**Product**
A cordless robot cleaner that sweeps, vacuums and mops household floors. An online brand will sell it at a price between cheap and middle.

**Who needs it, and why**
- Owners of flats with hard floors and thin rugs, who want daily cleaning without effort.
- They unpack it alone. Parcel damage, early faults and parts they can't clean all come back as returns.

**Goals and limits**
- 60,000 a year.
- Rigid body turns within a 350 mm circle and passes under furniture 90 mm high.
- At most 2.5 kg without water.
- 2.3 hours per charge at normal suction; rated power 40 W.
- 1.2 kPa of suction at the raised setting.
- Holds 300 ml of dust and 80 ml of water.
- Travels at 0.25 m/s.
- Sweeps 40 mm beyond its rigid edge into corners, and right up to a wall beside it.
- Crosses rounded sills of 10 mm when vacuuming.
- Reacts before it pushes furniture with 5 N, and stops at stairs.
- Takes a 100 N push on its top when parked.

**Environment and care**
- Dry rooms, hair, grit, daily use.
- The owner empties, cleans and changes wearing parts and battery with a household screwdriver at most.

**Must fit**
- Our charging dock: 19 V DC, 0.6 A, two sprung contacts 67 mm apart, 112 mm ahead of the body's centre, meeting the underside 12 mm above the floor.
- Our infrared remote.

**Standards**
- IEC 60335-2-2, including children's fingers at moving parts.
- UN 38.3 for shipping the battery; parcel drops in the sales box.

**Maker**
A small-appliance firm with plastics, presswork, electronics and final assembly, and suppliers for castings, turned and sheet parts, motors, cells, rubber, textiles, glass and packaging.

**Design reasoning**

**A body that can always turn round**

A robot gets trapped by its own corners unless it can turn on the spot. A square body inside the 350 mm circle has sides of only 350/√2 = 247 mm, so I take a round one, 320 mm across and 79 mm high. Two driven wheels stand 247 mm apart near the middle, and one caster carries the front.

The battery lies behind the caster, the dust bin in the middle and the fan behind it. The mop takes the rear underside, so it wipes floor that has already been swept.

**Gathering dirt without a brush roll**

A powered roll would lift more from carpet. But a 35 mm roll with its housing needs about 40 mm of length and height, which the battery or the bin would have to give up. It also adds a drive and winds up hair. For hard floors and this price I choose an open mouth 61 mm wide.

Two side brushes sweep inward. Behind them a V-shaped rubber scraper, about 166 mm between its tips, leads dirt to the mouth. The brush axes lie 124.5 mm from the centre and the bristles reach 77 mm, so they sweep 124.5 + 77 − 160 = 41 mm past the rim into corners, and 89 + 77 − 160 = 6 mm past it at the sides. The caster sets this length: its pivot lies 94.2 mm from each brush axis, and at the height of the bristle tips its swinging roller reaches out 16 mm, which leaves 78 mm. Bristles of 83 mm would flick past the roller whenever it swings sideways, and wear. Each brush has a 1 W motor and 25:1 of gearing. At 150 rpm and 0.03 N·m it needs 0.5 W before losses.

**Wheels that follow the floor**

Rigidly mounted wheels lose grip when the body bridges a sill. So each gearbox is itself a swinging arm, 48.6 mm from pivot to axle, and a spring pulls it down. It drops 24°, or 18.5 mm at the wheel. The motor sits on the pivot, so its leads barely move.

The tyre is 62 mm across. Four meshes give 50:1, and 90 rpm at the wheel makes π × 62 × 90/60 = 292 mm/s. The rated 0.15 N·m gives 0.15/0.031 = 4.8 N at each tyre. The wet cloth drags with about 1 N, so most of that is left for rugs. At 75% efficiency the motor must give 4 mN·m at 4,500 rpm, or 1.9 W; it is rated at 3 W.

On a 10 mm sill the wheel's lever to the edge is 22.8 mm. Even if the two wheels carried all 2.2 kg, each would need 10.8 N × 22.8 mm = 0.25 N·m, against a peak of 0.4. Gears alternate between acetal and nylon, and the first three run on steel pins. The output axle runs in two sintered bushes.

A push on the top goes through ribs of the top shell to the wheel hoods. A stop in each hood meets the arm almost above the axle, but at its inboard edge, 28 mm from the tyre's middle. If one wheel takes all 100 N, the arm's two pivot bearings, 24 mm apart, must hold 100 × 28/24 = 117 N each. The load acts 7.8 mm outside the middle of the axle's bush, so the 6 mm steel axle bends at about 38 MPa, and at 50 MPa in its 5 mm gear seat. Over the caster, 100 N bends the 4 mm stem at up to 100 × 9.5/6.3 = 151 MPa.

**Air, dust and a bin that lifts straight out**

Air rises through the mouth and a chimney in the bin, then passes a mesh, a pleated filter and the fan. A flap closes the chimney when the fan stops. The bin holds about 465 ml gross; chimney, filters and guides leave about 340 ml.

The closed 46 mm impeller has a tip speed of 43 m/s at 18,000 rpm. With ρu² = 2.26 kPa, the target needs a pressure coefficient of 0.53, which is plausible but must be measured.

Bin and fan meet on a face tilted by 6°, with a foam ring between them. A vertical joint would rub the foam at each removal; the tilted one opens as the bin rises. With the bin out, a child can reach the fan's inlet, so bars leave gaps of about 4.2 mm, below the 5.6 mm test finger.

**Mopping without robbing the wheels**

A sprung cloth would take load off the tyres. Instead the tank floats, 2 mm up and 1.5 mm down, and presses with its own weight, about 2 N when full. Felt wicks feed the cloth, and no pump is needed. The tank holds about 100 ml and clicks off.

**Touch, stairs and dock**

The front half of the rim is a floating bumper with 4 mm of travel and 3 mm to each side. Vee-shaped guides centre it and turn a side push into travel, so two switches are enough. Five infrared boards behind a dark window see obstacles, dock and remote.

Four sensors look down. The front pair lies 26 mm ahead of the trailing caster's contact, which leaves 0.09 s at full speed.

**Battery**

The 19 V dock can fill four lithium cells in series (16.8 V), but not five, without a step-up converter. Two in series would draw 5.6 A at 40 W; four draw 2.8 A. I buy a pack of four 18650 cells, 14.4 V and 2.6 Ah. At an estimated 14.6 W, 90% of 37.4 Wh lasts 2.3 hours.

**Making 60,000 a year**

This volume pays for injection moulds. ABS serves the body, housings and tank. Acetal and nylon serve the gears, caster and brush drives, polycarbonate the windows, and TPE the tyres, scraper and brush hubs. Most walls have 0.6° of draft, and faces where steel shuts on steel lean by 3° where the shape allows. Slides are kept for real undercuts, such as the exhaust slots.

Foam, felt and cloth are die cut. Axles are cold headed, pinions turned and hobbed, charging pads stamped. Motors, cells, switches, bushes, pins and screws are bought.

**Wires, assembly and service**

Most sockets stand along the edges of the main board, which lies over the battery. Looms run clear of the arms, and forks on the chassis hold those of the fan and the bumper switches. Leads to the button and bumper switches have loops, so they can be plugged in with the top shell lifted.

Wheel modules, brush drives and fan are built aside and go into the chassis from above. The infrared boards and main board follow, then the top shell, screwed from below. Bumper, battery, brushes and tank come last.

The owner lifts out the bin, pulls off the brushes and snaps out the caster roller by hand. Two screws free the battery cover.

The wheels' screws lie inside the body, so a tyre can't be changed from outside. I therefore offer whole wheel modules as spares, one kind for both sides, with instructions for changing them from above. With battery, brushes and tank off, a household screwdriver frees the top shell and the wheel hood, and its tip lifts the spring off its post; the plugs pull out by hand. With the battery cover's two, that makes 2 + 6 + 3 = 11 screws for one wheel.

**Check against the brief**

- Size: met. The wheels stand 7 mm behind the middle, so the body turns within 2 × 167 = 334 mm (limit 350); it is 79 mm high (limit 90).
- Mass: met, 2.2 of 2.5 kg.
- Power: motors rated at 20 + 6 + 2 W and about 1 W of logic make 29 W before losses; the full draw is to be tested.
- Running time: 2.3 hours by estimate, with no reserve, so the cells should exceed 2.6 Ah; to be tested.
- Suction of 1.2 kPa: to be tested.
- Dust and water: met, about 340 and 100 ml for 300 and 80.
- Speed: met, 0.29 m/s for 0.25.
- Sweeping past the edge: met at the sides, 6 mm. The 41 mm into corners, against 40, leaves 1 mm for bending and wear, so the brush axes must move outward before release.
- Sills: torque suffices; grip, 22.8/21 = 1.1 at a sharp edge and less at a round one, is to be tested, and slipping tyres need deeper lugs. The caster roller's radius is 8.75 mm, so its rounded fork must ride up first. On a narrow sill the brush hubs, 5.2 mm above the floor and 3.5 mm at the ends of their rubber arms, and the scraper's clamp, at 9.2 mm, must slide over too; this is to be tested, with ramps where they catch.
- Touch: the springs should trip at about 3 N, and must stay below 5 N up to 3.8 mm, where the latest switch trips; to be tested.
- Stairs: to be tested, as 0.09 s is short, and after reversing the caster leaves only 7 mm; the braking distance must set the speed.
- 100 N on top: the axle and the caster's stem hold, as even soft C10C yields near 180 MPa. The caster's 2 mm roller pin, loaded at its middle, would see about 50 × 8.5/0.79 = 540 MPa, so it must be a hardened one. The plastic load path is to be worked out and tested.
- Dock: contacts met, 67 mm apart, 112 mm ahead, 12 mm high. Remote: receivers aren't in the model yet, range to be tested.
- Owner's care: met for bin, filters, brushes, cloth, scraper and battery; met for the tyres by spare wheel modules, at the cost of 11 screws.
- Hair, grit, daily use: axles have labyrinths, brush shafts felt; an endurance test must show their life.
- Fingers at the fan: met, 4.2 mm gaps for the 5.6 mm finger. Wheels and brushes, the rest of IEC 60335-2-2, UN 38.3 and parcel drops (no box drawn yet): to be tested.
- Price: not costed.

One weakness is my own trade-off: without a brush roll, deep carpet stays dirtier. Pick-up from thin rugs must still be measured.

design.py (build123d, millimetres) builds the pieces and their assembly, and ends with product, the parts list, where each made piece names the folder of its shop programs. Its other words: bodies: what moves as one, the first standing still; joins: how the copies of a body hold; joints: a tree, each at 0 in the pose drawn; stops: copies that meet at the end of a range; couples: gears, screws, belts and cables; followers: pushed along until they touch; rolls: how it runs on the floor; springs: their two ends; cables: drawn only; order: each copy with the way it comes from, and how far; show: about six seconds of the product at work; along: threaded on before the wire is fixed; limbs: a latch, tab or flap that bends as part of its piece; yearly: how many are made in a year; spec: the ratings, loads, sizes and flows of such a product; drives: what moves each axis; tools: tool points with their payload. Part 1 of 4:

FILE: design.py
"""Sweeping, vacuuming and mopping robot, 320 x 80. It drives toward -y; its left side is +x."""
import functools
import math

from build123d import *


# ---- Mouldings and screws
DRAFT, SHUT_OFF = 0.6, 3  # the second where cavity and core shut on each other
WALL, FLOOR_T = 2.5, 3
COVE, RIB_ROOT = 0.9, 0.5  # radii of the inside corners between walls, and at the roots of ribs and thin walls
PILOT_S, CLEAR_S, BOSS_S = 1.75, 2.4, 5  # for 2.2 thread-forming screws
PILOT_L, CLEAR_L, BOSS_L = 2.3, 3.2, 6.4  # for 2.9 thread-forming screws
PIN, PIN_TIGHT, PIN_FREE = 2, 1.97, 2.12  # steel pins, their press seats and their bearings

# ---- Skin
RADIUS, TOP = 160, 79
BELLY, SKIRT, SEAM = 12, 15, 27  # heights of the underside, the bumper's lower edge and the main seam
FLOOR = BELLY + FLOOR_T
BELLY_R, SEAM_R, SHOULDER_R, SHOULDER = 140, 159.6, 158.2, 66
RIM_OUT, RIM_IN = 154.2, 152.2
BEAD = 34
GAP = 3  # half the gap between bumper and rear wall
GAP_EDGE, GAP_BREAK = SEAM_R - 0.3, 25  # the rear wall's ends have a fine edge break, along which the mould parts
WINDOW_LOW, WINDOW_HIGH, WINDOW_ARC, WINDOW_END, WINDOW_T = 35.5, 59.5, 84, -16.6, 1.5
DECK, PLATEAU, PLATEAU_R, PLATEAU_FRONT, LEDGE_R = 70.5, 74, 138.5, -50, 150.5
CEILING, ROOF = DECK - FLOOR_T, PLATEAU - 2.8
DISC_R, DISC_EDGE = 143.5, 3.5
LID_UNDER = TOP - WALL
PANEL_EDGE, LID_EDGE = -68.5, -67.45
TAB_W, TAB_R = 28, 146  # the lid's finger tab
WAIST, WAIST_STEP = 53, 0.35
FENCE_IN, FENCE_OUT, FENCE_TOP, FENCE_LEDGE = 144.5, 147.2, 58, 17.4  # the wall behind the bumper
VENT_X, VENT_W, VENT_LOW, VENT_PITCH, VENT_H, VENTS = 48, 52, 36, 5, 2.4, 5  # exhaust slots
FLOOR_RIBS = [((70, 56), (126, 56)), ((72, -22), (72, 8)), ((72, 26), (72, 56)), ((34, 106), (80, 106)), ((34, 106), (34, 128)), ((100, 56), (100, 66))]
ROOF_RIBS = [((68, 52), (120, 52)), ((92, 52), (92, 96)), ((22, 106), (80, 106))]
DUCT, DUCT_TOP, DUCT_NOTCH = [(45.5, 69.4), (56, 69.4), (80, 96), (80, 134.4)], SEAM + 2, (-68, 82.7, 26.7)  # walls that lead the exhaust from the fan to the slots
CABLE_FORKS = [(-81, -8, 0, 44), (-80, 44, 0, 32), (44, -95, -50, 36), (-44, -95, 50, 36)]  # x, y, angle, height of the loom
SHELL_SCREWS, SHELL_SEAT = [(82.5, -61), (106, 77), (48, 122)], 58

# ---- Bumper
BUMP, SWAY = 4, 3  # travel, and float to each side
STRIP_IN, STRIP_SCREW_R, STRIP_SCREW_ANGLES, STRIP_SEAT = 149.5, 154.8, (19.5, 52.5), 20
STRIP_SKIDS = (23, 66)  # degrees from the front
GUIDE, GUIDE_D, GUIDE_L = (148.1, -14), 4.6, 5.5  # the strip's end bosses float in slots of the chassis
GUIDE_FLANK = 38  # each slot ends in a vee, which centres the bumper and turns a push from the side into travel
NICHE_R, NICHE_FRONT = 142, -25  # the fence steps in beside each guide
MULLION = 20  # degrees
FINGER, FINGER_W, FINGER_ANGLE, FINGER_LEVELS = (106, -89), 9, 32, (60.9, 65.3)  # the lower finger works a switch, the upper meets a stop beside it
BUMP_SWITCH_Z, BUMP_SWITCH_ASIDE, RUNNER = 57.4, 6.2, (35.5, -140.3)  # two runners ride on the fence
BUMP_SPRING_X, BUMP_SPRING_Z, BUMP_SPRING_FRONT, BUMP_SPRING_L = 75, 63.5, -133, 16
BUMP_SPRING_D, BUMP_SPRING_WIRE = 6.2, 0.5
EYE_ANGLES, EYE_R, EYE_LOW, EYE_W, EYE_H = (0, 40, -40, 72, -72), 143.5, 38, 22, 19.8  # infrared boards
SMALL_BOARD_T = 1.2

# ---- Lid and button
HINGE_X, HINGE_Y, HINGE_Z, HINGE_W, HINGE_T = 70, -82.5, 73.5, 16.5, 3.6  # the arms bear a push that tips the robot
HINGE_EYE, EYE_LUG, LID_PIN_L = 2.6, 2.25, 28
SADDLE = HINGE_W / 2 + EYE_LUG + 1.7
LID_OPEN = 101  # past centre
PANEL_SCREWS = [(HINGE_X + 13, -75), (HINGE_X - 13, -75), (20, -130)]
MAGNET_Y = 125
BUTTON_Y, BUTTON_L, BUTTON_W, RING_T = -100, 42, 21, 1.5
BUTTON_FLAT = BUTTON_L / 2 - 1.1  # flats on the flange keep the gate's vestige off the light ring
BUTTON_BOARD, BUTTON_SCREW_X, BUTTON_STEP = (64, 26, 1), 27.5, 75.3

# ---- Wheels; each gearbox is the swinging arm, drawn with x along it and z along the axle
TRACK, WHEEL_Y, WHEEL_D, WHEEL_W, RIM_D, LUGS = 247, 7, 62, 16, 52, 24
WHEEL_MESHES = [(0.5, 12, 30), (0.5, 12, 30), (0.6, 12, 32), (0.6, 12, 36)]  # module, pinion, wheel: 50 to 1
WHEEL_LEVELS = [(2.3, 5.3), (5.8, 8.8), (9.3, 13.3), (13.8, 18.8)]  # where each wheel's teeth lie
GEAR_PIN_L, GEAR_PIN_FEET = 16, (0.8, 2.7, 6.25)  # each pin is pressed home in the case
FIRST_GATE_R, AXLE_GATE_R = 6.2, 9  # these two gears are gated on their rims, and grooves in case and cover clear the vestiges
GEAR_PIN_SLOT, HORN_PEG = 0.4, 2.3  # the cover is located by the third pin; the others lie in slots along the arm, and the horns' pegs have play
GEAR_PIN_ROOM, GEAR_WEB = 0.65, 1.7  # the cover takes the longest pin of ISO 2338
SHIFT, BACKLASH = 0.3, 0.08
SHAFTS = [sum(m * (a + b) / 2 for m, a, b in WHEEL_MESHES[:k]) for k in range(1, 5)]
ARM = SHAFTS[-1]
ARM_X, ARM_R, ARM_FLOOR, ARM_DEEP, ARM_COVER = 93.5, 13.5, 2, 19.2, 20.8
PIVOT_Z, DROP = 41, 24
SLOPE = math.degrees(math.asin((PIVOT_Z - WHEEL_D / 2) / ARM))
PIVOT_Y = WHEEL_Y - ARM * math.cos(math.radians(SLOPE))
SLEEVE_D, TRUNNION_D, HORN, HORN_D = 28, 6.4, 18.5, 4.2
HORN_SET, HORN_CAP_D, HORN_CAP_L = 1.8, 6.8, 4  # the horns stand off toward the axle, clear of the lift switch's hinge; a cap of the cover presses its lever's tip
ARM_SCREWS = [(16.7, 9.8), (16.7, -9.8), (ARM + 15.3, 0)]
WHEEL_MID = TRACK / 2 - ARM_X
AXLE_D, AXLE_SEAT_D, AXLE_TAIL_D, AXLE_HEX, TAIL_BUSH = 6, 5, 3.96, 5, 5.05
AXLE_STEPS = (4.5, 9.5, 27.5, 33.8)  # tail, the gear's seat, hexagon, end
AXLE_HUB = (TAIL_BUSH + 4.15, ARM_DEEP - 0.15)  # the gear's hub runs between the bushes, and is pressed up to the axle's shoulder
WELL_IN, WELL_MID, WELL_OUT, WELL_FRONT, WELL_REAR, WELL_TOP = 93.05, 114.7, 134, -34.9, 40, 24
HOOD_FRONT, HOOD_TOP, HOOD_T, HOOD_EAR = -58.6, 66, 2.3, 2.4
HOOD_SCREWS = [(126, -41.5), (86, 20), (120, 47)]
HOOD_RIBS = [((93, -46), (93, 40)), ((93, WHEEL_Y), (131, WHEEL_Y)), ((93, PIVOT_Y), (126, PIVOT_Y))]  # lead a load on the top straight to the wheels
ANCHOR, WHEEL_SPRING_D, WHEEL_SPRING_WIRE = (103.3, 35), 7.5, 0.9
LEVER_FREE, LEVER_HOME = 11.25, 7.8  # a microswitch's lever from its holes: at rest and pressed home; it trips at 8.8 +-0.8
LIFT_SWITCH = (104, PIVOT_Y + HORN_SET * math.cos(math.radians(SLOPE + DROP)) - HORN * math.sin(math.radians(SLOPE + DROP)) - HORN_CAP_D / 2 - LEVER_HOME, 22.4)
MOTOR_SCREW, MOTOR_TAPPED = 8.5, 3  # two M3 screws 17 apart, which may enter by 2, as on 370 and 500 cans
PINION_L, KNURL = 4.5, 0.015  # the motors' shafts end in a straight knurl, so much over size, and the pinions are pressed flush with them

# ---- Side brushes; each gearbox is drawn with x from the brush toward its motor
BRUSH, BRUSH_R, HUB_R, BRUSH_ARM_R, BRUSH_ARM_Z = (89, -87), 77, 13.2, 23, 9.3  # the ragged bristle ends are trimmed to clear the roller, however the caster swings
TUFT_ROOT, TUFT_TIP, TUFT_T, STRANDS = 5.4, 16, 2.2, 8
TUFT_START, BRUSH_DIP = 14, 20  # the arms point down by so many degrees: free, the bristles would end 13 under the floor
CORE_FOOT, CORE_FLOOR, CORE_SLEEVE, CORE_FINGER = 7.4, 9.6, 9.4, 2.6  # the hub's rigid core
DISH_R, DISH_TOP, DISH_RIM = 38, 18.5, 138
BRUSH_MESH = (0.5, 12, 60)  # twice: 25 to 1
BRUSH_STEP = BRUSH_MESH[0] * (BRUSH_MESH[1] + BRUSH_MESH[2]) / 2
BOX_ANGLE, BOX_R, BOX_BASE, BOX_FLOOR, BOX_TOP, BOX_COVER = 39.5, 17.4, 22.5, 24.1, 34.5, 36.5
BOX_SCREWS, BOX_FIXINGS = [(9, 16.2), (9, -16.2)], [(26.3, 16.2), (26.3, -16.2)]
IDLER_PIN_L, IDLER_PIN_FOOT = 12, 22.8
BRUSH_SHAFT, BRUSH_SQUARE, HUB_TOP, SQUARE_END, CLICK = 8, 5, 17.5, 9.5, 15.5

# ---- Caster, pads, drop sensors
CASTER_Y, CASTER_WELL, CASTER_ROOF, CASTER_BOSS = -118, 40, 29, 38
ROLLER_D, ROLLER_W, TRAIL, STEM_D, STEM_END = 17.5, 15, 9.5, 4, 22
ROLLER_PIN_L, ROLLER_CLICK = 20, 1.9  # the pin clicks into open seats, so that the roller pulls out for cleaning
PAD, PAD_W, PAD_L, PAD_T, PAD_LEG, PAD_FOLD, PAD_BEND = (33.5, -112), 14.5, 19, 0.5, 6, 2.6, 0.5
PAD_BLADE, PAD_BLADE_H = (3.9, 6.7), 11  # a 2.8 x 0.5 blade (DIN 46244) for a push-on receptacle
DROP_R, DROP_ANGLES = 138.6, (13.6, 57)  # degrees from the front
DROP_L, DROP_W, DROP_SEAT, DROP_TOP, DROP_EAR, DROP_PANE = 20, 8.5, 23, 24.5, 15, 4.7

# ---- Battery and main board
COVER_W, COVER_FRONT, COVER_REAR, COVER_T, COVER_SCREW, COVER_EAR = 97, -97.4, -22.6, 2.2, (55, -71), 15
PACK, PACK_Y, PACK_LOW = (70, 37, 37), -68, 16.2
PACK_SOCKET = (-5, PACK_Y + PACK[1] / 2 + 3, 30)  # its mouth, behind the pack, faces right
BAY_W, BAY_L, BAY_ROOF = 86, 38.6, PACK_LOW + PACK[2]
BAY_REAR, BAY_RIBS = -29, 35  # behind the pack the bay has room for fingers, the plug and a loop of its lead
BOARD, BOARD_Y, BOARD_Z, BOARD_SCREWS = (104, 76, 1.6), -70, 58, [(39, -82), (39, -54)]
BOARD_RESTS, BOARD_NOTCH, BUZZER = [(12, -105), (39, -36)], (30, 10), (-16, -40)
FRONT_SOCKETS = {"eye": -5, "pads": 5.5, "drop": 15.5, "bump": 24.5}  # x along the front edge; the last two on both sides
SIDE_SOCKETS = {"brush": -103.3, "near eye": -93.5, "far eye": -82, "fan": PACK_Y, "wheel": -55.8, "lift": -46.1, "drop": -37.7}  # y along each side edge
BUTTON_SOCKETS, SOCKET_H, SOCKET_SET, PAD_SOCKET_SET, EYE_SOCKET = [(-16, -84), (0, BUTTON_Y - 4)], 3.6, 0.8, 0.2, 1

# ---- Mouth, bin, filters, fan
MOUTH_W, MOUTH_FRONT, MOUTH_REAR = 66, -16.5, 1.5
CLAMP = [(33, 0.4), (60.5, -35), (74, -35), (39.5, 11)]
CLAMP_SCREWS, CLAMP_LOW, CLAMP_SEAT, BLADE_TIP = [(56.5, -21.5), (18, 6.5)], 9.2, 10.8, (83, -47)
BARB_W = 12
BIN_W, BIN_FRONT, BIN_REAR, BIN_LOW, BIN_RIM, BIN_T = 124, -22, 62, 18.6, 69, 1.8  # 340 ml
BIN_Y, BIN_COVER = (BIN_FRONT + BIN_REAR) / 2, 70
BIN_HINGE, KNUCKLE_Y, CATCH_Z = (64.8, BIN_RIM), 20, 55
BIN_LIFT, BIN_OPEN = 145, 262  # for emptying, the cover swings right round until its handle's lug lies on the bin's wall
CATCH, LATCH_BEND, LATCH_KNEE, LATCH_FLARE = 1.05, 4.5, 52.5, 4
HANDLE_R, HANDLE_Z = 30, 74
CHIMNEY_W, CHIMNEY_FRONT, CHIMNEY_REAR, CHIMNEY_TOP, FLAP_AXIS = 66, -14, -1.5, 42, (-17.4, 44.2)  # no wider than the mouth: 6 l/s rise at 7.5 m/s
FILTER, FILTER_REAR, FILTER_EAR, FILTER_TAB, MESH_T = (72, 44, 14), 57.9, 1.5, 4.5, 3
FILTER_LAND, FILTER_LAND_H, FILTER_LIP_H = 0.3, 34, 40  # the filters' seat on the guides' lips
PORT_D, COLLAR_D, SEAL_Y, SEAL_TILT, SEAL_T, SEAL_GAP = 29.4, 37.4, 63.9, 6, 3, 2.1  # bin and fan meet on a slope, so that the bin lifts off its gasket
FAN_Z, FAN_FACE, FAN_DEEP, FAN_COVER_T, IMPELLER_D, INLET_D, BLADES = 43.5, 68.4, 17, 1.8, 46, 26, 9
FAN_Y, GATE_TOP = FAN_FACE + FAN_DEEP + FAN_COVER_T, FAN_Z + COLLAR_D / 2 + 0.6
FAN_SCREWS, FAN_FOOT_X, FAN_FOOT_Z, FAN_FOOT_T, FAN_FOOT_OUT = [(-24, -23.5), (24, 22)], 21, 23.5, 2.4, 7
FAN_HALF, FAN_SHAFT, IMPELLER_BACK, SHROUD, FAN_GAP = 44, 10, 5.4, 13.1, 0.9
GUARD_PITCH, GUARD_BAR = 5.4, 1.3  # stops a child's finger (IEC 61032 probe 19, 5.6) when the bin is out
GROMMET, GROMMET_FLANGE, FAN_PAD, FAN_PAD_Z = (5, 7, 10), 1.5, (20, 7, 3), 64  # bore, neck, flanges; the pad backs the fan's top
FAN_SPIGOT = FAN_FOOT_Z + FAN_FOOT_T + GROMMET_FLANGE - 0.2

# ---- Water tank
TANK_R, TANK_FRONT, TANK_T, CLOTH_T = 134.5, 21, 1.4, 2  # 100 ml
TANK_RISE, TANK_HANG = 2, 1.5  # it floats, so that only its own weight presses the cloth and the wheels keep their load
TANK_LOW, TANK_TOP = CLOTH_T, BELLY - TANK_RISE
TANK_NOSE, TANK_FLANK = 82, 45  # its corners are cut back to clear the wheels
CLIP_W, CLIP_T, CLIP_GAP, BARB, BARB_BACK = 12, 1.3, 3, 0.85, 55  # the barbs face inward, so that a knock cannot free them
CLIPS = [(72, TANK_FRONT - CLIP_GAP, -1), (-72, TANK_FRONT - CLIP_GAP, -1), (0, TANK_R + CLIP_GAP, 1)]
CLIP_PLAY = 0.08  # between each clip and the edge of its slot; the draft adds 0.1, so that the tank floats freely
BARB_ROOT = FLOOR + TANK_HANG - CLIP_PLAY / math.tan(math.radians(BARB_BACK))
PEG, PEG_D, PEG_TOP = (100, 70), 5, 17.5  # two pegs take the drag
FILL_Y, FILL_D, WICKS, WICK_D = 100, 11, [(25, 56), (80, 56)], 8
BREATHER, BREATHER_D, BREATHER_LOW = (0, 62), 1.2, TANK_LOW + TANK_T + 1.2  # the tank's air inlet
TAPE_W, TAPE_T, LONG_TAPE, SHORT_TAPE = 16, 1, 150, 40  # sunk into the tank, along the whole leading edge and at the rear
SHORT_TAPES = [((99.8, 41.5), 28.2), ((60, 102), -30)]

# ---- Bought units: subminiature microswitch, tactile switch, motor cans
SWITCH_L, SWITCH_H, SWITCH_T, SWITCH_BELOW, SWITCH_PITCH, SWITCH_HOLE = 19.8, 10.2, 6.4, 2.9, 9.5, 2.35
SWITCH_HINGE, SWITCH_LIFT, SWITCH_PLUNGER, SWITCH_TAGS = (-8.6, 7.6), 12.5, -2.5, (-8, 0.8, 8)
TACT_H, TACT_TRAVEL, BUTTON_PLAY = 4.3, 0.25, 0.3
WHEEL_CAN, BRUSH_CAN, FAN_CAN = (24.4, 30.8), (32, 19.5), (28, 22)


# ---- Sketches
def sin(angle):
    return math.sin(math.radians(angle))


def cos(angle):
    return math.cos(math.radians(angle))


def lean(height, angle=DRAFT):
    return abs(height) * math.tan(math.radians(angle))


def pairs(*points):
    """Each point and its twin across the middle plane."""
    return [(side * x, y) for x, y in points for side in (1, -1)]


def around(radius, angle):
    """The point so many degrees from the front toward the left side."""
    return radius * sin(angle), -radius * cos(angle)


def shape(points, corner=0):
    """A closed outline. A point of four numbers is reached by an arc through its last two."""
    legs = zip(points, [*points[1:], points[0]])
    face = Face(Wire([Edge.make_three_point_arc(a[:2], b[2:], b[:2]) if len(b) == 4 else Edge.make_line(a[:2], b) for a, b in legs]))
    return face.fillet_2d(corner, face.vertices()) if corner else face


def rect(x0, x1, y0, y1, corner=0):
    return shape([(x0, y0), (x1, y0), (x1, y1), (x0, y1)], corner)


def plate(width, length, corner=0, at=(0, 0)):
    return rect(at[0] - width / 2, at[0] + width / 2, at[1] - length / 2, at[1] + length / 2, corner)


def slot(start, end, width):
    with BuildSketch() as sketch:
        SlotCenterPoint((Vector(start) + Vector(end)) / 2, end, width)
    return sketch.face()


def oval(length, width):
    return slot(((width - length) / 2, 0), ((length - width) / 2, 0), width)


def bar(start, end, width):
    side = (Vector(end) - Vector(start)).normalized().rotate(Axis.Z, 90) * width / 2
    return shape([tuple(p)[:2] for p in (Vector(start) - side, Vector(end) - side, Vector(end) + side, Vector(start) + side)])


def disc(d, at=(0, 0)):
    return Face(Wire.make_circle(d / 2, Plane((*at, 0))))


def segment(radius, front, corner):
    """The part of a circle behind y = front."""
    x = math.sqrt(radius**2 - front**2)
    return shape([(x, front), (-x, front, 0, radius)], corner)


def both(*faces):
    return [*faces, *(face.mirror(Plane.YZ) for face in faces)]


def teeth(module, count, shift, gap=False):
    """Involute teeth of 20 degrees, with a tooth or a gap on +x."""
    pitch = module * count / 2
    base, root, tip = pitch * cos(20), pitch + module * (shift - 1.25), pitch + module * (shift + 1)
    involute = lambda r: math.degrees(math.sqrt(r * r - base * base) / base - math.acos(base / r)) if r > base else 0
    thick = module * (math.pi / 2 + 2 * shift * math.tan(math.radians(20))) - BACKLASH / 2
    half = lambda r: math.degrees(thick / (2 * pitch)) + involute(pitch) - involute(r)
    low = max(root, base)
    middle, points = (low + tip) / 2, []
    for k in range(count):
        at = lambda r, side: (r * cos((k + gap / 2) * 360 / count + side * half(r)), r * sin((k + gap / 2) * 360 / count + side * half(r)))
        points += [at(root, -1), *([at(low, -1)] if low > root + 0.01 else []), (*at(tip, -1), *at(middle, -1)), at(tip, 1)]
        points += [(*at(low, 1), *at(middle, 1)), at(root, 1)] if low > root + 0.01 else [(*at(root, 1), *at(middle, 1))]
    return shape(points)


# ---- Features. Each adds to, or cuts from, the piece that is being built.
def drafted(face, z0, z1, draft=DRAFT):
    """The face raised or sunk from z0, where it is widest, to z1."""
    face, rise = face if face.normal_at().Z > 0 else -face, (0, 0, abs(z1 - z0))
    solid = Solid.extrude_taper(face, rise, draft) if draft else Solid.extrude(face, rise)
    return Pos(0, 0, z0) * (solid if (solid.center().Z > 0) == (z1 > z0) else solid.mirror(Plane.XY))


def level_edges(solid, z):
    return solid.edges().filter_by(lambda edge: all(abs((edge @ t).Z - z) < 0.005 for t in (0, 0.4, 1)))


def blended(face, z0, z1, draft=DRAFT, end=0, root=0):
    """As drafted, with its edges at z1 rounded (end), and a fillet to the face that it stands on at z0 (root)."""
    solid = drafted(face, z0, z1, draft)
    if end:
        solid = solid.fillet(end, level_edges(solid, z1))
    if root:
        ground = drafted(plate(4 * RADIUS, 4 * RADIUS), z0, 2 * z0 - z1, 0)
        standing = solid + ground
        solid = standing.fillet(root, level_edges(standing, z0).filter_by(lambda edge: edge.length < 4 * RADIUS - 1)) - ground
    return solid


def pad(faces, z0, z1, draft=DRAFT, on=Plane.XY, mode=Mode.ADD, **radii):
    add([on.location * blended(face, z0, z1, draft, **radii) for face in (faces if isinstance(faces, list) else [faces])], mode=mode)


def pocket(faces, z0, z1, draft=DRAFT, on=Plane.XY, **radii):
    pad(faces, z0, z1, draft, on, Mode.SUBTRACT, **radii)


def posts(points, d, z0, z1, draft=DRAFT, on=Plane.XY, mode=Mode.ADD):
    high = abs(z1 - z0)
    feet = [Plane((*p, z0), z_dir=(0, 0, z1 - z0)) for p in points]
    add([on.location * (Solid.make_cone(d / 2, d / 2 - lean(high, draft), high, foot) if draft else Solid.make_cylinder(d / 2, high, foot)) for foot in feet], mode=mode)


def holes(points, d, z0, z1, draft=DRAFT, on=Plane.XY):
    posts(points, d, z0, z1, draft, on, Mode.SUBTRACT)


def turned(section, arc=180, at=(0, 0)):
    """A section of (r, z) points turned about an upright axis, arc degrees each way from the front."""
    return Pos(*at) * Rot(0, 0, -90 - arc) * Solid.revolve(Plane.XZ * shape(section), 2 * arc, Axis.Z)


def turn(section, arc=180, mode=Mode.ADD):
    add(turned(section, arc), mode=mode)


CENTRE = [(0, 0)]
ALONG_X = Plane.YZ  # sketch in (y, z), depth x
ALONG_Y = Plane.XZ  # sketch in (x, z), depth -y

# ---- Where the sub-assemblies lie: left first, then right
SIDES = (1, -1)
ARMS = [Plane((s * ARM_X, PIVOT_Y, PIVOT_Z), (0, cos(SLOPE), -sin(SLOPE)), (s, 0, 0)).location for s in SIDES]
BOXES = [Pos(s * BRUSH[0], BRUSH[1]) * Rot(0, 0, 270 - s * (90 - BOX_ANGLE)) for s in SIDES]
BRUSHES = [box * Rot(0, 0, tooth * 360 / BRUSH_MESH[2]) for box, tooth in zip(BOXES, (26, 9))]
DROPS = [Pos(*around(DROP_R, s * a)) * Rot(0, 0, 90 - s * (90 - a)) for a in DROP_ANGLES for s in SIDES]
EYES = [Plane((*around(EYE_R, a), EYE_LOW + EYE_H / 2), (cos(a), sin(a), 0), (sin(a), -cos(a), 0)).location for a in EYE_ANGLES]
FAN = Plane((0, FAN_Y, FAN_Z), (1, 0, 0), (0, -1, 0)).location
STRIP_SCREWS = pairs(*(around(STRIP_SCREW_R, a) for a in STRIP_SCREW_ANGLES))
FINGERS = [Plane((s * FINGER[0], FINGER[1], BUMP_SWITCH_Z + SWITCH_T / 2), (s * cos(FINGER_ANGLE), sin(FINGER_ANGLE), 0), (0, 0, -s)).location for s in SIDES]
BUMP_SWITCHES = [at * Pos(-BUMP_SWITCH_ASIDE, -LEVER_FREE, -SWITCH_T / 2) for at in FINGERS]
SEAL = Plane((0, SEAL_Y, FAN_Z), (1, 0, 0), (0, -cos(SEAL_TILT), sin(SEAL_TILT))).location  # z toward the bin
TAPES = [Pos(0, TANK_FRONT + TANK_T + 0.3 + TAPE_W / 2), *(Pos(s * x, y) * Rot(0, 0, s * a) for (x, y), a in SHORT_TAPES for s in SIDES)]
FAN_FEET = pairs((FAN_FOOT_X, FAN_Y + FAN_FOOT_OUT))


def spots(places, points):
    return [tuple((place * Pos(*p)).position)[:2] for place in places for p in points]


BUMP_SCREWS = spots(BUMP_SWITCHES, pairs((SWITCH_PITCH / 2, 0)))


# ---- Body
BILGE = [(152, SKIRT), (SEAM_R, SEAM, 157.2, 19.8)]  # the rounded lower edge
CROWN = [(SHOULDER_R, SHOULDER), (RIM_OUT, TOP, 157.1, 72.8), (RIM_IN, TOP)]  # the rim round the top disc


def battery_cover_plan(grow):
    with BuildSketch() as plan:
        add(rect(-COVER_W / 2 - grow, COVER_W / 2 + grow, COVER_FRONT - grow, COVER_REAR + grow, 15 + grow))
        add(both(slot((COVER_W / 2 - 5, COVER_SCREW[1]), COVER_SCREW, COVER_EAR + 2 * grow)))
    return plan.face()


def well_plan(grow, front):
    """A wheel's well: wide round the tyre, narrow round the gearbox ahead of it."""
    return shape([(WELL_IN - grow, front), (WELL_MID + grow, front), (WELL_MID + grow, WELL_FRONT - grow), (WELL_OUT + grow, WELL_FRONT - grow),
                  (WELL_OUT + grow, WELL_REAR + grow), (WELL_IN - grow, WELL_REAR + grow)], 1 + grow / 2)


def dishes(grow):
    """The recesses in which the brushes turn, cut off by the rim."""
    section = [(0, BELLY), (DISH_R + 2 * grow, BELLY), (15 + grow / 4, DISH_TOP + grow, 27 + grow, 16.2 + grow), (0, DISH_TOP + grow)]
    with BuildPart() as bowls:
        add([turned(section, at=p) for p in pairs(BRUSH)])
        posts(CENTRE, 2 * (DISH_RIM + grow / 2), BELLY, SEAM, 3, mode=Mode.INTERSECT)
    return bowls.part


def across(front, rear, z0, z1):
    return drafted(rect(-200, 200, front, rear), z0, z1)


def guide_slot():
    """Open to the outside; the boss rests in its vee."""
    r, slope = GUIDE_D / 2 + 0.05, math.tan(math.radians(GUIDE_FLANK))
    apex, inner, outer = -r / cos(GUIDE_FLANK), r + SWAY + 0.1, r + SWAY - 1.1
    return Pos(*GUIDE) * shape([(0, apex), (outer, apex + outer * slope), (10, apex + outer * slope), (10, GUIDE_L + r), (-inner, GUIDE_L + r), (-inner, apex + inner * slope)])


def duct_walls(width, z0, z1, root=0):
    with BuildLine() as line:
        FilletPolyline(DUCT, radius=3)
    wall = blended(Face(line.wire().offset_2d(width / 2)), z0, z1, root=root)
    return [wall, wall.mirror(Plane.YZ)]


def bay_plan(grow):
    return rect(-BAY_W / 2 - grow, BAY_W / 2 + grow, PACK_Y - BAY_L / 2 - grow, BAY_REAR + grow, 3 + grow)


def chassis_tray():
    outside = turned([(141.9, FENCE_LEDGE), (148, FENCE_LEDGE), (148, FENCE_TOP), (NICHE_R - 0.35, FENCE_TOP), (NICHE_R, SEAM)])
    rear = lambda y: drafted(rect(-200, 200, y, 200), SEAM + 2, BELLY - 1)
    foot, ledge = FENCE_IN - 0.1, FENCE_LEDGE + WALL
    with BuildPart() as tray:
        turn([(0, BELLY), (BELLY_R, BELLY), (141.7, FLOOR), (141.9, FENCE_LEDGE), (FENCE_OUT - 0.2, FENCE_LEDGE), (FENCE_OUT, SEAM), (0, SEAM)])
        add(turned([(0, BELLY), (BELLY_R, BELLY), (146, SKIRT), *BILGE, (0, SEAM)]) & rear(GAP + 0.4))
        turn([(0, FLOOR), (138.6, FLOOR), (139.4, 16), (139.6, ledge), (foot - COVE, ledge), (foot, ledge + COVE, foot - 0.29 * COVE, ledge + 0.29 * COVE), (FENCE_IN, SEAM), (0, SEAM)], mode=Mode.SUBTRACT)
        add(turned([(0, FLOOR), (139.4, FLOOR), (145.4, SKIRT + WALL), (151.2, SKIRT + WALL), (157.2, SEAM, 155.3, 21.3), (0, SEAM)]) & rear(GAP + 2.8), mode=Mode.SUBTRACT)
        add(turned([(157.2, SEAM), (158.2, SEAM), (158.15, SEAM + 2), (157.25, SEAM + 2)]) & rear(GAP + 4))  # lap for the top shell
        turn([(FENCE_IN, SEAM), (FENCE_OUT, SEAM), (FENCE_OUT - 0.4, FENCE_TOP), (FENCE_IN + 0.4, FENCE_TOP)], 92)
        add(turned([(139.7, FENCE_LEDGE + 1), (146, FENCE_LEDGE + 1), (146, FENCE_TOP), (NICHE_R - 1.9, FENCE_TOP)]) & across(NICHE_FRONT - 2.6, GAP + 2.6, FENCE_LEDGE, FENCE_TOP))
        for mouth in (BELLY, FENCE_TOP):
            add(outside & across(NICHE_FRONT, GAP + 0.2, mouth, SEAM), mode=Mode.SUBTRACT)
        pocket(rect(-200, 200, GAP - 0.7, 20), FENCE_TOP, SEAM)
        pad(both(shape([(139, NICHE_FRONT - 1), (150, NICHE_FRONT - 1), (152.6, -16), (153.5, -6), (153.5, GAP + 1), (141, GAP + 1)])), SEAM, SEAM - WALL)  # shelves that guide the bumper
        pocket(both(guide_slot()), SEAM, SEAM - WALL, 0)
        under = math.degrees(math.asin(BUMP_SPRING_X / FENCE_OUT)) + 0.3
        pad(both(bar(*(around((FENCE_IN + FENCE_OUT) / 2, under + a) for a in (-1.5, 1.5)), 1.6)), FENCE_TOP, BUMP_SPRING_Z - BUMP_SPRING_D / 2 - 0.2)  # rests for its springs
    return tray.part


def make_chassis():
    tilt = SLOPE + DROP
    arm_stop = PIVOT_Y + (PIVOT_Z - FLOOR - ARM_R * cos(tilt)) * cos(tilt) / sin(tilt) - ARM_R * sin(tilt)
    caster, wells, ears = [(0, CASTER_Y)], pairs(*SHELL_SCREWS), pairs(COVER_SCREW)
    drop_ears, fixings = spots(DROPS, [(DROP_EAR, 0)]), spots(BOXES, BOX_FIXINGS)
    ledge = BELLY + COVER_T
    pegs = pairs(*[(LIFT_SWITCH[0] + s * SWITCH_PITCH / 2, LIFT_SWITCH[1]) for s in SIDES])
    jambs = lambda *size: [Rot(0, 0, a) * face for a in EYE_ANGLES for face in both(rect(*size))]
    with BuildPart() as chassis:
        add(chassis_tray())
        # brush dishes, with the seats of their gearboxes
        add(dishes(WALL))
        posts(pairs(BRUSH), 15, DISH_TOP, BOX_BASE)
        posts(fixings, BOSS_S - 0.4, FLOOR, BOX_BASE)
        posts(pegs, 4, FLOOR, LIFT_SWITCH[2])
        posts(pegs, SWITCH_HOLE + 0.04, LIFT_SWITCH[2], LIFT_SWITCH[2] + 3, 0)
        # wheel wells, saddles for the arms' pivots, spring anchors
        well = blended(well_plan(2.3, PIVOT_Y - 9), FLOOR, WELL_TOP, root=RIB_ROOT) - drafted(well_plan(lean(WELL_TOP - FLOOR + 1), HOOD_FRONT), WELL_TOP, FLOOR)
        add([well, well.mirror(Plane.YZ)])
        pad(both(rect(WELL_IN - 2.7, WELL_IN + 0.01, PIVOT_Y - 17.5, PIVOT_Y + 17.5), rect(WELL_MID - 0.01, WELL_MID + 2.7, PIVOT_Y - 9.5, WELL_FRONT - 1.9)), FLOOR - 1, PIVOT_Z)
        for side in SIDES:
            holes([(PIVOT_Y, PIVOT_Z)], SLEEVE_D + 0.2, side * (WELL_IN - 4), side * (WELL_IN + 1), 0, ALONG_X)
            holes([(PIVOT_Y, PIVOT_Z)], TRUNNION_D + 0.2, side * (WELL_MID - 1), side * (WELL_MID + 4), 0, ALONG_X)
        posts(pairs(ANCHOR), 4.4, FLOOR, HOOD_TOP)
        pad(both(bar(ANCHOR, (ANCHOR[0], WELL_REAR + 1), 1.8)), FLOOR, WELL_TOP - 0.5)
        pad(both(bar((ANCHOR[0], ANCHOR[1] - 5.4), (ANCHOR[0], WELL_REAR - 0.1), 2.2)), FLOOR, HORN_TOP[1] - WHEEL_SPRING_D / 2 - 0.4)  # bears the spring before the hood is on
        posts(pairs(*HOOD_SCREWS), BOSS_L, FLOOR, WELL_TOP)
        add(dishes(0), mode=Mode.SUBTRACT)
        pocket(both(shape([(WELL_IN + 0.15, arm_stop), (112, arm_stop), (112, WELL_FRONT + 1.7), (WELL_OUT - 0.2, WELL_FRONT + 1.7), (WELL_OUT - 0.2, WELL_REAR - 0.2),
                           (WELL_MID - 1, WELL_REAR - 0.2), (WELL_MID - 1, 29), (WELL_IN + 0.15, 29)], 1)), FLOOR + 0.01, BELLY, 0)
        # battery bay, under the main board
        pad(battery_cover_plan(2.2), ledge, BELLY)
        pad(battery_cover_plan(2.2), ledge, ledge + 2.2)
        pad(bay_plan(2), ledge + 2.2, BAY_ROOF + 2, end=2, root=COVE)
        posts(ears, 13.4, ledge, ledge + 4.2)
        posts(ears, BOSS_L, ledge, 26)
        posts(pairs(*BOARD_SCREWS), BOSS_S, BAY_ROOF, BOARD_Z)
        posts(pairs(BOARD_RESTS[1]), 3.6, BAY_ROOF, BOARD_Z)
        pocket(battery_cover_plan(0.3), BELLY, ledge, 0)
        pocket(bay_plan(0), ledge, BAY_ROOF, end=COVE)
        pad(both(*[rect(PACK[0] / 2 + 0.1, BAY_W / 2 + 0.5, PACK_Y + s * 14 - 0.9, PACK_Y + s * 14 + 0.9) for s in SIDES], bar((28, PACK_Y + BAY_L / 2 - 0.5), (28, BAY_REAR + 0.5), 1.8)), BAY_ROOF, BAY_RIBS)
        posts(pairs(*BOARD_SCREWS), BOSS_S, BAY_ROOF, BAY_ROOF - 2.4)
        pocket(rect(PACK[0] / 2 + 0.5, BAY_W / 2 - 0.8, PACK_Y - 5, PACK_Y + 5, 1), BAY_ROOF + 2, BAY_ROOF, 0)  # the battery's lead
        holes(ears, 9.6, ledge, ledge + 2.2)
        holes(ears, PILOT_L, ledge + 2.2, 25)
        holes(pairs(*BOARD_SCREWS), PILOT_S, BOARD_Z, BAY_ROOF - 1)
        # caster well
        pad(disc(CASTER_WELL + 4.4, *caster), FLOOR, CASTER_ROOF + WALL, end=2, root=COVE)
        posts(caster, 8.4, CASTER_ROOF, CASTER_BOSS)
        posts(pairs(BOARD_RESTS[0]), 3.8, CASTER_ROOF + 1, BOARD_Z)
        pocket(disc(CASTER_WELL, *caster), BELLY, CASTER_ROOF, end=COVE)
        holes(caster, STEM_D + 0.3, CASTER_BOSS, CASTER_ROOF)
        # charging pads
        pocket([plate(PAD_W + 5.5, PAD_L + 3.5, 0.8, p) for p in pairs(PAD)], BELLY, BELLY + 0.5, 0)
        pocket([Pos(x, y + s * (PAD_L / 2 - 0.6)) * rect(-PAD_LEG / 2 - 0.3, end + 0.3, -0.65, 0.65) for x, y in pairs(PAD) for s, end in zip(SIDES, (PAD_LEG / 2, PAD_BLADE[1]))], FLOOR, BELLY, 0)
        # drop sensors
        collars = [place * plate(DROP_L + 3.4, DROP_W + 3.4, 2.5) for place in DROPS]
        pad(collars, FENCE_LEDGE, BELLY)
        pad(collars, FENCE_LEDGE, DROP_SEAT)
        posts(drop_ears, BOSS_S - 0.4, FLOOR, DROP_SEAT)
        pocket([place * plate(DROP_L + 0.3, DROP_W + 0.3, 1) for place in DROPS], DROP_SEAT, BELLY)
        holes(drop_ears, PILOT_S, DROP_SEAT, FLOOR)
        # grooved jambs for the infrared boards
        pad(jambs(EYE_W / 2 - 2, EYE_W / 2 + 1.8, -FENCE_OUT + 1, -EYE_R + 1.3), FENCE_LEDGE + 1, FENCE_TOP)
        pocket([Rot(0, 0, a) * plate(EYE_W - 3, 12, 0, (0, -EYE_R)) for a in EYE_ANGLES], FENCE_TOP, EYE_LOW)
        pocket([Rot(0, 0, a) * plate(EYE_W + 0.6, SMALL_BOARD_T + 0.55, 0, (0, -EYE_R - SMALL_BOARD_T / 2)) for a in EYE_ANGLES], FENCE_TOP, EYE_LOW)
        # screw wells up to the top shell
        posts(wells[:2], 14, DISH_TOP - 0.5, BELLY + 1)
        pad([disc(11.4, at) for at in wells], FLOOR, SHELL_SEAT, root=COVE)
        holes(wells, 7.6, BELLY, SHELL_SEAT - 2)
        holes(wells, CLEAR_L, SHELL_SEAT, SHELL_SEAT - 2, 0)
        # mouth, bin rests, floor ribs, fan seats, exhaust duct
        pocket(rect(1.2 - MOUTH_W / 2, MOUTH_W / 2 - 1.2, MOUTH_FRONT + 1.2, MOUTH_REAR - 1.2, 2), FLOOR, BELLY, 0)
        pad(both(bar((46, -12), (46, 54), 1.6)), FLOOR, BIN_LOW, root=RIB_ROOT)
        pad(both(*[bar(*ends, 1.6) for ends in FLOOR_RIBS]), FLOOR, FLOOR + 6, root=RIB_ROOT)
        pocket(rect(-FAN_HALF - 2, FAN_HALF + 2, FAN_FACE - 1, FAN_Y + 1, 2), FLOOR, FLOOR - 0.6, 0)
        posts(pairs(*CLAMP_SCREWS), BOSS_S, FLOOR, FLOOR + 2.4)
        posts(FAN_FEET, GROMMET[2] - 1, FLOOR, FAN_FOOT_Z - GROMMET_FLANGE)
        posts(FAN_FEET, GROMMET[0], FAN_FOOT_Z - GROMMET_FLANGE, FAN_SPIGOT)
        lining = turned([(0, FLOOR - 1), (140, FLOOR - 1), (146, SKIRT + 1.3), (151.6, SKIRT + 1.3), (157.8, SEAM - 1.5), (157.8, DUCT_TOP), (0, DUCT_TOP)])
        add([wall & lining for wall in duct_walls(2, FLOOR, DUCT_TOP, RIB_ROOT)])
        # holders for the looms
        pocket(Pos(*DUCT_NOTCH[:2]) * Rot(0, 0, 42) * plate(8, 4.4), DUCT_TOP, DUCT_NOTCH[2] - 2.2)
        for x, y, angle, z in CABLE_FORKS:
            pad(Pos(x, y) * Rot(0, 0, angle) * plate(7.6, 2.2), FLOOR - 0.5, z + 5)
            pocket(Pos(x, y) * Rot(0, 0, angle) * plate(3.8, 4), z + 5, z - 3)
        # the tank's pegs and clips
        posts(pairs(PEG), PEG_D + 4.4, FLOOR, PEG_TOP + TANK_RISE + WALL)
        holes(pairs(PEG), PEG_D + 0.45, BELLY, PEG_TOP + TANK_RISE + 0.6)
        holes(pairs(PEG), PEG_D + 1.6, BELLY, BELLY + 0.8, 40)
        pocket([rect(x - CLIP_W / 2 - 0.5, x + CLIP_W / 2 + 0.5, *sorted((y - way * CLIP_PLAY, y + way * (CLIP_T + BARB - CLIP_PLAY + 0.1)))) for x, y, way in CLIPS], FLOOR + 1, BELLY, 0)
        # pilot holes
        holes(pairs(ANCHOR), 1.8, BELLY, BELLY + 8)
        holes(pairs(BRUSH), 11.2, BOX_BASE, DISH_TOP)
        holes(fixings, PILOT_S, BOX_BASE, 16.6)
        holes(pairs(*HOOD_SCREWS), PILOT_L, WELL_TOP, FLOOR)
        holes(FAN_FEET, PILOT_S, FAN_SPIGOT, FLOOR + 2.5)
        holes(pairs(*CLAMP_SCREWS), PILOT_S, BELLY, FLOOR + 2.4)
    return chassis.part


def bin_well():
    return drafted(rect(-BIN_W / 2 - 0.6, BIN_W / 2 + 0.6, BIN_FRONT - 0.6, BIN_REAR + 0.6, 6.6), PLATEAU, FLOOR + 2.5)


def collar_way(grow=0):
    """Lets the bin's collar down to the fan."""
    half, rear = COLLAR_D / 2 + 1 + grow, FAN_FACE - 2 + grow
    return drafted(rect(-half, half, BIN_REAR - 3, rear), ROOF if grow else PLATEAU, GATE_TOP)


def side_gap():
    """All that lies ahead of the rear wall's ends."""
    return ALONG_X.location * drafted(shape([(-200, 0), (GAP + 0.8, 0), (GAP, CEILING), (GAP + 0.2, TOP + 1), (-200, TOP + 1)]), -200, 200, 0)


def gap_breaks():
    """The broken outer edges of the rear wall's ends."""
    foot, high = GAP + 0.8 * (1 - SEAM / CEILING), CEILING - SEAM
    section = Pos(GAP_EDGE, foot, SEAM) * shape([(0, 0), (4, -2), (4, lean(4, GAP_BREAK))])
    cutter = Solid.extrude(section, Vector(-lean(high, SHUT_OFF), GAP - foot, high) * (TOP - SEAM) / high)
    return [cutter, cutter.mirror(Plane.YZ)]


def fan_gate():
    """The opening of the bin's well toward the fan."""
    half = COLLAR_D / 2 + 3.5
    return ALONG_Y.location * drafted(chevron([(half + lean(GATE_TOP - FLOOR, SHUT_OFF), FLOOR), (half, GATE_TOP)]), 4 - BIN_REAR, -FAN_FACE, 0)


def vents():
    slots = [plate(VENT_W, VENT_H + 0.8, 1.5, p) for k in range(VENTS) for p in pairs((VENT_X, VENT_LOW + k * VENT_PITCH))]
    return [ALONG_Y.location * drafted(face, -RADIUS - 16, -136) for face in slots]

def make_top_shell():
    inside = [(153.3, CEILING), (153.7, 75), (154.6, 75), (155.3, SHOULDER), (156.5, SEAM + 2.2), (158.35, SEAM + 2.2), (158.4, SEAM)]
    seat, button = BUMP_SPRING_FRONT + BUMP_SPRING_L, pairs((BUTTON_SCREW_X, BUTTON_Y))
    funnel, backing = [(3.4, 0.1), (3.6, -2), (3.8 + SWAY, -8), (3.8 + SWAY, -16)], FAN_Y + 0.7 * FAN_PAD[2]
    on_switch = lambda x0, x1, y0, y1: shape(spots(BUMP_SWITCHES[:1], [(x0, y0), (x1, y0), (x1, y1), (x0, y1)]))
    saddles = [plate(2.8, 6, 0, (HINGE_X + s * SADDLE, HINGE_Y)) for s in SIDES]
    recesses = lambda g: [rect(BIN_W / 2 - 3, BIN_W / 2 + 8 + g, BIN_Y - 30 - g, BIN_Y + 30 + g, 2), rect(-BIN_W / 2 - 15 - g, 3 - BIN_W / 2, BIN_Y - 14 - g, BIN_Y + 14 + g, 2)]
    with BuildPart() as shell:
        # rear wall and rim, closed at each side gap
        turn([(SEAM_R, SEAM), (SHOULDER_R + WAIST_STEP + 0.4, WAIST), (SHOULDER_R + 0.4, WAIST + WAIST_STEP), *CROWN, (RIM_IN - 1, DECK), (LEDGE_R - 1, DECK), (LEDGE_R - 1, CEILING), *inside])
        add(Rot(0, 0, 180) * turned([(LEDGE_R, DECK), (RIM_IN - 1, DECK), (RIM_OUT - 0.7, TOP), (LEDGE_R, TOP)], 6), mode=Mode.SUBTRACT)  # room for a finger at the lid's tab
        pad(both(rect(NICHE_R - 2.2, 157.6, GAP - 1, GAP + 3)), CEILING, SEAM)
        pad(both(rect(152.8, 155.8, GAP - 1, GAP + 3.1)), 75.1, CEILING - 0.1)
        add(side_gap(), mode=Mode.SUBTRACT)
        add(gap_breaks(), mode=Mode.SUBTRACT)
        # deck, with the skirt that meets the chassis behind the bumper
        posts(CENTRE, 2 * LEDGE_R, CEILING, DECK, 0)
        turn([(FENCE_IN + 0.4, FENCE_TOP), (FENCE_OUT - 0.4, FENCE_TOP), (FENCE_OUT - 0.2, CEILING), (FENCE_IN + 0.2, CEILING)], 91.8)
        add(turned([(NICHE_R - 1.9, FENCE_TOP), (NICHE_R - 0.35, FENCE_TOP), (NICHE_R - 0.2, CEILING), (NICHE_R - 2.05, CEILING)]) & across(NICHE_FRONT - 2.2, GAP + 1.5, CEILING, FENCE_TOP))
        pad(both(rect(138.6, 143.4, NICHE_FRONT - 2.1, NICHE_FRONT - 0.2)), CEILING, FENCE_TOP)
        pad(segment(PLATEAU_R, PLATEAU_FRONT, 8), DECK, PLATEAU, 15)
        pocket(segment(PLATEAU_R - 2, PLATEAU_FRONT + 2, 6), CEILING, ROOF, 15)
        # bin well, with recesses for the bin's hinge and latch, and the fan's gate
        pad(rect(-BIN_W / 2 - 2.3, BIN_W / 2 + 2.3, BIN_FRONT - 2.3, BIN_REAR + 2.3, 8.3), ROOF, FLOOR + 2.5)
        pad(recesses(1.8), ROOF, LATCH_KNEE - LATCH_FLARE - 3.8)
        add(collar_way(1.7))
        add([bin_well(), collar_way()], mode=Mode.SUBTRACT)
        pocket(recesses(0), PLATEAU, LATCH_KNEE - LATCH_FLARE - 2)
        add(fan_gate(), mode=Mode.SUBTRACT)
        # exhaust, backing for the fan, ribs
        add(vents(), mode=Mode.SUBTRACT)
        lining = turned([(0, SEAM), (158, SEAM), (157, SHOULDER), (155.2, 75.6), (153.2, 75.6), (152.5, CEILING + 1), (PLATEAU_R - 2, CEILING + 1), (PLATEAU_R - 2.5, ROOF + 1), (0, ROOF + 1)])
        add([wall & lining for wall in duct_walls(2.3, 76, DUCT_TOP + 0.2)])
        pad(plate(FAN_PAD[0], 1.8, 0, (0, backing + 0.85)), ROOF, FAN_PAD_Z - 4)
        pad(both(bar((7, backing + 1), (7, backing + 8), 1.5)), ROOF, FAN_PAD_Z - 2)
        pocket(shape([(backing - 0.2, FAN_PAD_Z - 1), (backing - 0.2, FAN_PAD_Z - 4), (backing + 1, FAN_PAD_Z - 4)]), -FAN_PAD[0], FAN_PAD[0], 0, ALONG_X)
        pad(both(*[bar(*ends, 1.8) for ends in HOOD_RIBS]), ROOF, HOOD_TOP + 0.15)
        pad(both(*[bar(*ends, 1.5) for ends in ROOF_RIBS]), ROOF, ROOF - 9)
        holes([(BUZZER[0] + dx, BUZZER[1] + dy) for dx, dy in ((0, 0), *pairs((3.5, 3.5), (3.5, -3.5)))], 2, PLATEAU, ROOF, 0)
        # lid: saddles, slots for its arms, magnet
        pad(both(*saddles), DECK, HINGE_Z + 1)
        pocket(both(plate(LID_PIN_L + 2, PIN_FREE, 0, (HINGE_X, HINGE_Y))), HINGE_Z + 1, HINGE_Z, 0)
        for side in SIDES:
            holes([(HINGE_Y, HINGE_Z)], PIN_FREE, side * (HINGE_X - SADDLE - 2), side * (HINGE_X + SADDLE + 2), 0, ALONG_X)
        pocket(both(rect(HINGE_X - HINGE_W / 2 - 0.25, HINGE_X + HINGE_W / 2 + 0.25, HINGE_Y - 4.6, LID_EDGE + 4.6)), DECK, CEILING, 0)
        posts([(0, MAGNET_Y)], 9.4, ROOF, PLATEAU - 4.6)
        holes([(0, MAGNET_Y)], 6.1, PLATEAU, PLATEAU - 3, 0)
        # bumper: spring seats, notches for its fingers and runners, switch bosses and stops; ribs over the infrared boards
        pad(both(rect(BUMP_SPRING_X - 6.2, BUMP_SPRING_X + 6.2, seat - 4, seat + 2)), CEILING, BUMP_SPRING_Z - 4)
        pocket(both(Pos(BUMP_SPRING_X, seat) * chevron(funnel)), FENCE_TOP - 1, BUMP_SPRING_Z + 3.4)
        pocket(both(plate(5 + 2 * SWAY, 14, 0, (RUNNER[0], -141))), FENCE_TOP - 1, FENCE_TOP + 3.3)
        pocket(both(plate(FINGER_W + 2 * SWAY + 2.5, 28, 0, (FINGER[0], FINGER[1] - 11))), FENCE_TOP - 1, CEILING - 0.6)
        posts(BUMP_SCREWS, BOSS_S - 0.4, CEILING, BUMP_SWITCH_Z + SWITCH_T)
        stop = LEVER_FREE - BUMP * cos(FINGER_ANGLE)
        pad(both(on_switch(1, 13, stop - 2.4, stop), on_switch(3.75, 5.75, 1.5, stop - 1), on_switch(10, 12, -2, stop - 1)), CEILING, BUMP_SWITCH_Z + SWITCH_T)
        holes(BUMP_SCREWS, PILOT_S, BUMP_SWITCH_Z + SWITCH_T, DECK)
        pad([Rot(0, 0, a) * rect(-0.9, 0.9, -FENCE_IN - 1, 1.5 - EYE_R) for a in EYE_ANGLES], CEILING, FENCE_TOP)
        # button board, front panel, shell screws
        posts(button, BOSS_S, CEILING, CEILING - 3)
        holes(button, PILOT_S, DECK, CEILING - 3)
        pocket(plate(18, 22, 2, (0, BUTTON_Y - 4)), DECK, CEILING, 0)
        holes(pairs(*PANEL_SCREWS), BOSS_S + 0.2, DECK, DECK - 1, 0)
        holes(pairs(*PANEL_SCREWS), CLEAR_S, DECK, CEILING, 0)
        for point, under in zip(SHELL_SCREWS, (CEILING, ROOF, ROOF)):
            posts(pairs(point), BOSS_L, under, SHELL_SEAT)
            holes(pairs(point), PILOT_L, SHELL_SEAT, under)
    return shell.part


DISC_INSIDE = [(DISC_R - 2.1, DECK), (DISC_R - 2.3, LID_UNDER - 1.2), (DISC_R - 3.5, LID_UNDER), (0, LID_UNDER)]


def top_disc():
    """The glossy disc from which lid and front panel are cut."""
    with BuildPart() as top:
        turn([(0, TOP), (DISC_R - DISC_EDGE, TOP), (DISC_R - 0.1, TOP - DISC_EDGE, DISC_R - 1.2, TOP - 1.2), (DISC_R, HINGE_Z), (DISC_R, DECK), *DISC_INSIDE])
    return top.part


def behind_seam(edge, way):
    """The lid's or the panel's side of the seam."""
    return ALONG_X.location * drafted(shape([(edge, 40), (edge, HINGE_Z), (edge + way * 0.1, TOP - 0.5), (edge + way * 0.7, TOP + 0.1), (way * 200, TOP + 0.1), (way * 200, 40)]), -200, 200, 0)


def arm_width():
    """The room between the left arm's flanks, which lean from its width at the pin."""
    plan = lambda grow, rear: rect(HINGE_X - HINGE_W / 2 - grow, HINGE_X + HINGE_W / 2 + grow, HINGE_Y - 6 - grow, rear)
    with BuildPart() as room:
        pad(plan(lean(LID_UNDER + 1 - HINGE_Z, SHUT_OFF), LID_EDGE + 6), LID_UNDER + 1, 50, SHUT_OFF)
        pocket(plan(1, HINGE_Y + 6), HINGE_Z, TOP, 0)
        pad(plan(0, HINGE_Y + 5), HINGE_Z, LID_UNDER + 1)
    return room.part


def lid_arms():
    """Cranked arms: they swing up through the seam, and their legs stop under the front panel."""
    inner, corner = LID_EDGE - HINGE_Y, (PANEL_EDGE + 0.05 - HINGE_Y, LID_UNDER - HINGE_Z)
    leg = math.degrees(math.atan2(corner[1], corner[0])) - LID_OPEN
    outer, reach = inner + HINGE_T, HINGE_W / 2 + EYE_LUG
    with BuildSketch() as crank:
        add(shape([(inner, 0), (inner * cos(leg), inner * sin(leg), inner * cos(-45), inner * sin(-45)), (outer * cos(leg), outer * sin(leg)),
                   (outer, 0, outer * cos(-45), outer * sin(-45)), (outer + 0.3, corner[1] + 1), (inner + 0.08, corner[1] + 1)]))
        add(Rot(0, 0, leg) * shape([(-2.4, 0), (-2.3, 0.4 - HINGE_T), (0, -HINGE_T), (outer - 2, -HINGE_T), (outer, 0, outer - 0.3, -1.6)]))
    with BuildPart() as eyes:
        posts([(HINGE_Y, HINGE_Z)], 2 * HINGE_EYE, HINGE_X - reach, HINGE_X + reach, 0, ALONG_X)
        add(arm_width(), mode=Mode.SUBTRACT)
    with BuildPart() as arms:
        pad(Pos(HINGE_Y, HINGE_Z) * crank.face(), HINGE_X - HINGE_W, HINGE_X + HINGE_W, 0, ALONG_X)
        add(arm_width(), mode=Mode.INTERSECT)
        add(eyes.part)
        holes([(HINGE_Y, HINGE_Z)], PIN_TIGHT, HINGE_X - reach, HINGE_X + reach, 0, ALONG_X)
        mirror(about=Plane.YZ)
    return arms.part


def tab_plan(grow=0):
    return rect(-TAB_W / 2 - grow, TAB_W / 2 + grow, DISC_R - 8 - grow, TAB_R + grow, 4 + grow)


def make_lid():
    with BuildPart() as lid:
        add(top_disc())
        add(behind_seam(LID_EDGE, 1), mode=Mode.INTERSECT)
        pad(tab_plan(), LID_UNDER + 0.01, TOP, 10)
        pocket(rect(2 - TAB_W / 2, TAB_W / 2 - 2, DISC_R - 5, DISC_R + 1), DECK, LID_UNDER + 0.01)  # a fingertip curls under the tab
        add(lid_arms())
        pad([*both(bar((88, -60), (88, 106), 1.4)), bar((-114, 76), (114, 76), 1.4), bar((-126, -44), (126, -44), 1.4)], LID_UNDER, PLATEAU + 0.5)
        pad(both(bar((52, BIN_FRONT + 3), (52, BIN_FRONT + 19), 1.4)), LID_UNDER, BIN_COVER + BIN_T + 0.15)  # keep the bin down on its gasket
        posts([(0, MAGNET_Y)], 8.8, LID_UNDER, PLATEAU + 0.2)
        holes([(0, MAGNET_Y)], 6.1, PLATEAU + 0.2, PLATEAU + 3.2, 0)
    return lid.part


def make_front_panel():
    with BuildPart() as panel:
        add(top_disc())
        add(behind_seam(PANEL_EDGE, -1), mode=Mode.INTERSECT)
        pocket(Pos(0, BUTTON_Y) * oval(BUTTON_L, BUTTON_W), TOP, LID_UNDER, 0)
        posts(pairs(*PANEL_SCREWS), BOSS_S, LID_UNDER, DECK - 1)
        holes(pairs(*PANEL_SCREWS), PILOT_S, DECK - 1, LID_UNDER)
        pad(both(*[plate(1.6, 6, 0, (HINGE_X + s * SADDLE, HINGE_Y)) for s in SIDES]), LID_UNDER, HINGE_Z + 1.1)  # caps on the hinge pins
        pad(both(bar((42, -74), (42, -130), 1.4)), LID_UNDER, DECK)
    return panel.part


def make_light_ring():
    grown = lambda by: oval(BUTTON_L + 2 * by, BUTTON_W + 2 * by)
    foot = DECK + BUTTON_BOARD[2]
    with BuildPart() as ring:
        pad(grown(1.6), foot, LID_UNDER)
        pad(grown(-0.1), LID_UNDER, TOP)
        pocket(grown(-0.1), foot, BUTTON_STEP + BUTTON_PLAY)
        pocket(grown(-RING_T), BUTTON_STEP + BUTTON_PLAY, TOP)
    return ring.part


def make_button():
    grown = lambda by: oval(BUTTON_L + 2 * by, BUTTON_W + 2 * by)
    with BuildPart() as button:
        pad(grown(-RING_T - 0.2), BUTTON_STEP, TOP)
        chamfer(button.faces().sort_by(Axis.Z)[-1].edges(), 0.3)
        pad(grown(-0.45), BUTTON_STEP - 1.2, BUTTON_STEP)
        pocket(both(rect(BUTTON_FLAT, BUTTON_L, -BUTTON_W, BUTTON_W)), BUTTON_STEP, BUTTON_STEP - 1.2, 0)
        pocket(grown(-RING_T - 1.6), BUTTON_STEP - 1.2, TOP - 1.6)
        posts(CENTRE, 2.6, TOP - 1.6, DECK + BUTTON_BOARD[2] + TACT_H)
    return button.part


def window_radius(z):
    return 158.7 + (SHOULDER_R - 158.7) * (z - BEAD - 1) / (SHOULDER - BEAD - 1)


def fingers():
    """Two thin plates on each side, whose slanted ends face the switch."""
    with BuildPart() as pair:
        pad([plate(FINGER_W + 0.6, 2, 0, (FINGER[0], z)) for z in FINGER_LEVELS], 122, -FINGER[1] - 5, on=ALONG_Y)
        posts(CENTRE, 2 * 156.3, FENCE_TOP, CEILING, 0, mode=Mode.INTERSECT)
        add(FINGERS[0] * drafted(rect(-20, 20, -20, 0), -10, 10, 0), mode=Mode.SUBTRACT)
        mirror(about=Plane.YZ)
    return pair.part


def guide_ribs(inner, outer):
    """They bear on the shelf wherever the boss is in its slot."""
    return both(rect(GUIDE[0] - inner, GUIDE[0] + outer, GUIDE[1] - 7, -GAP - 1))
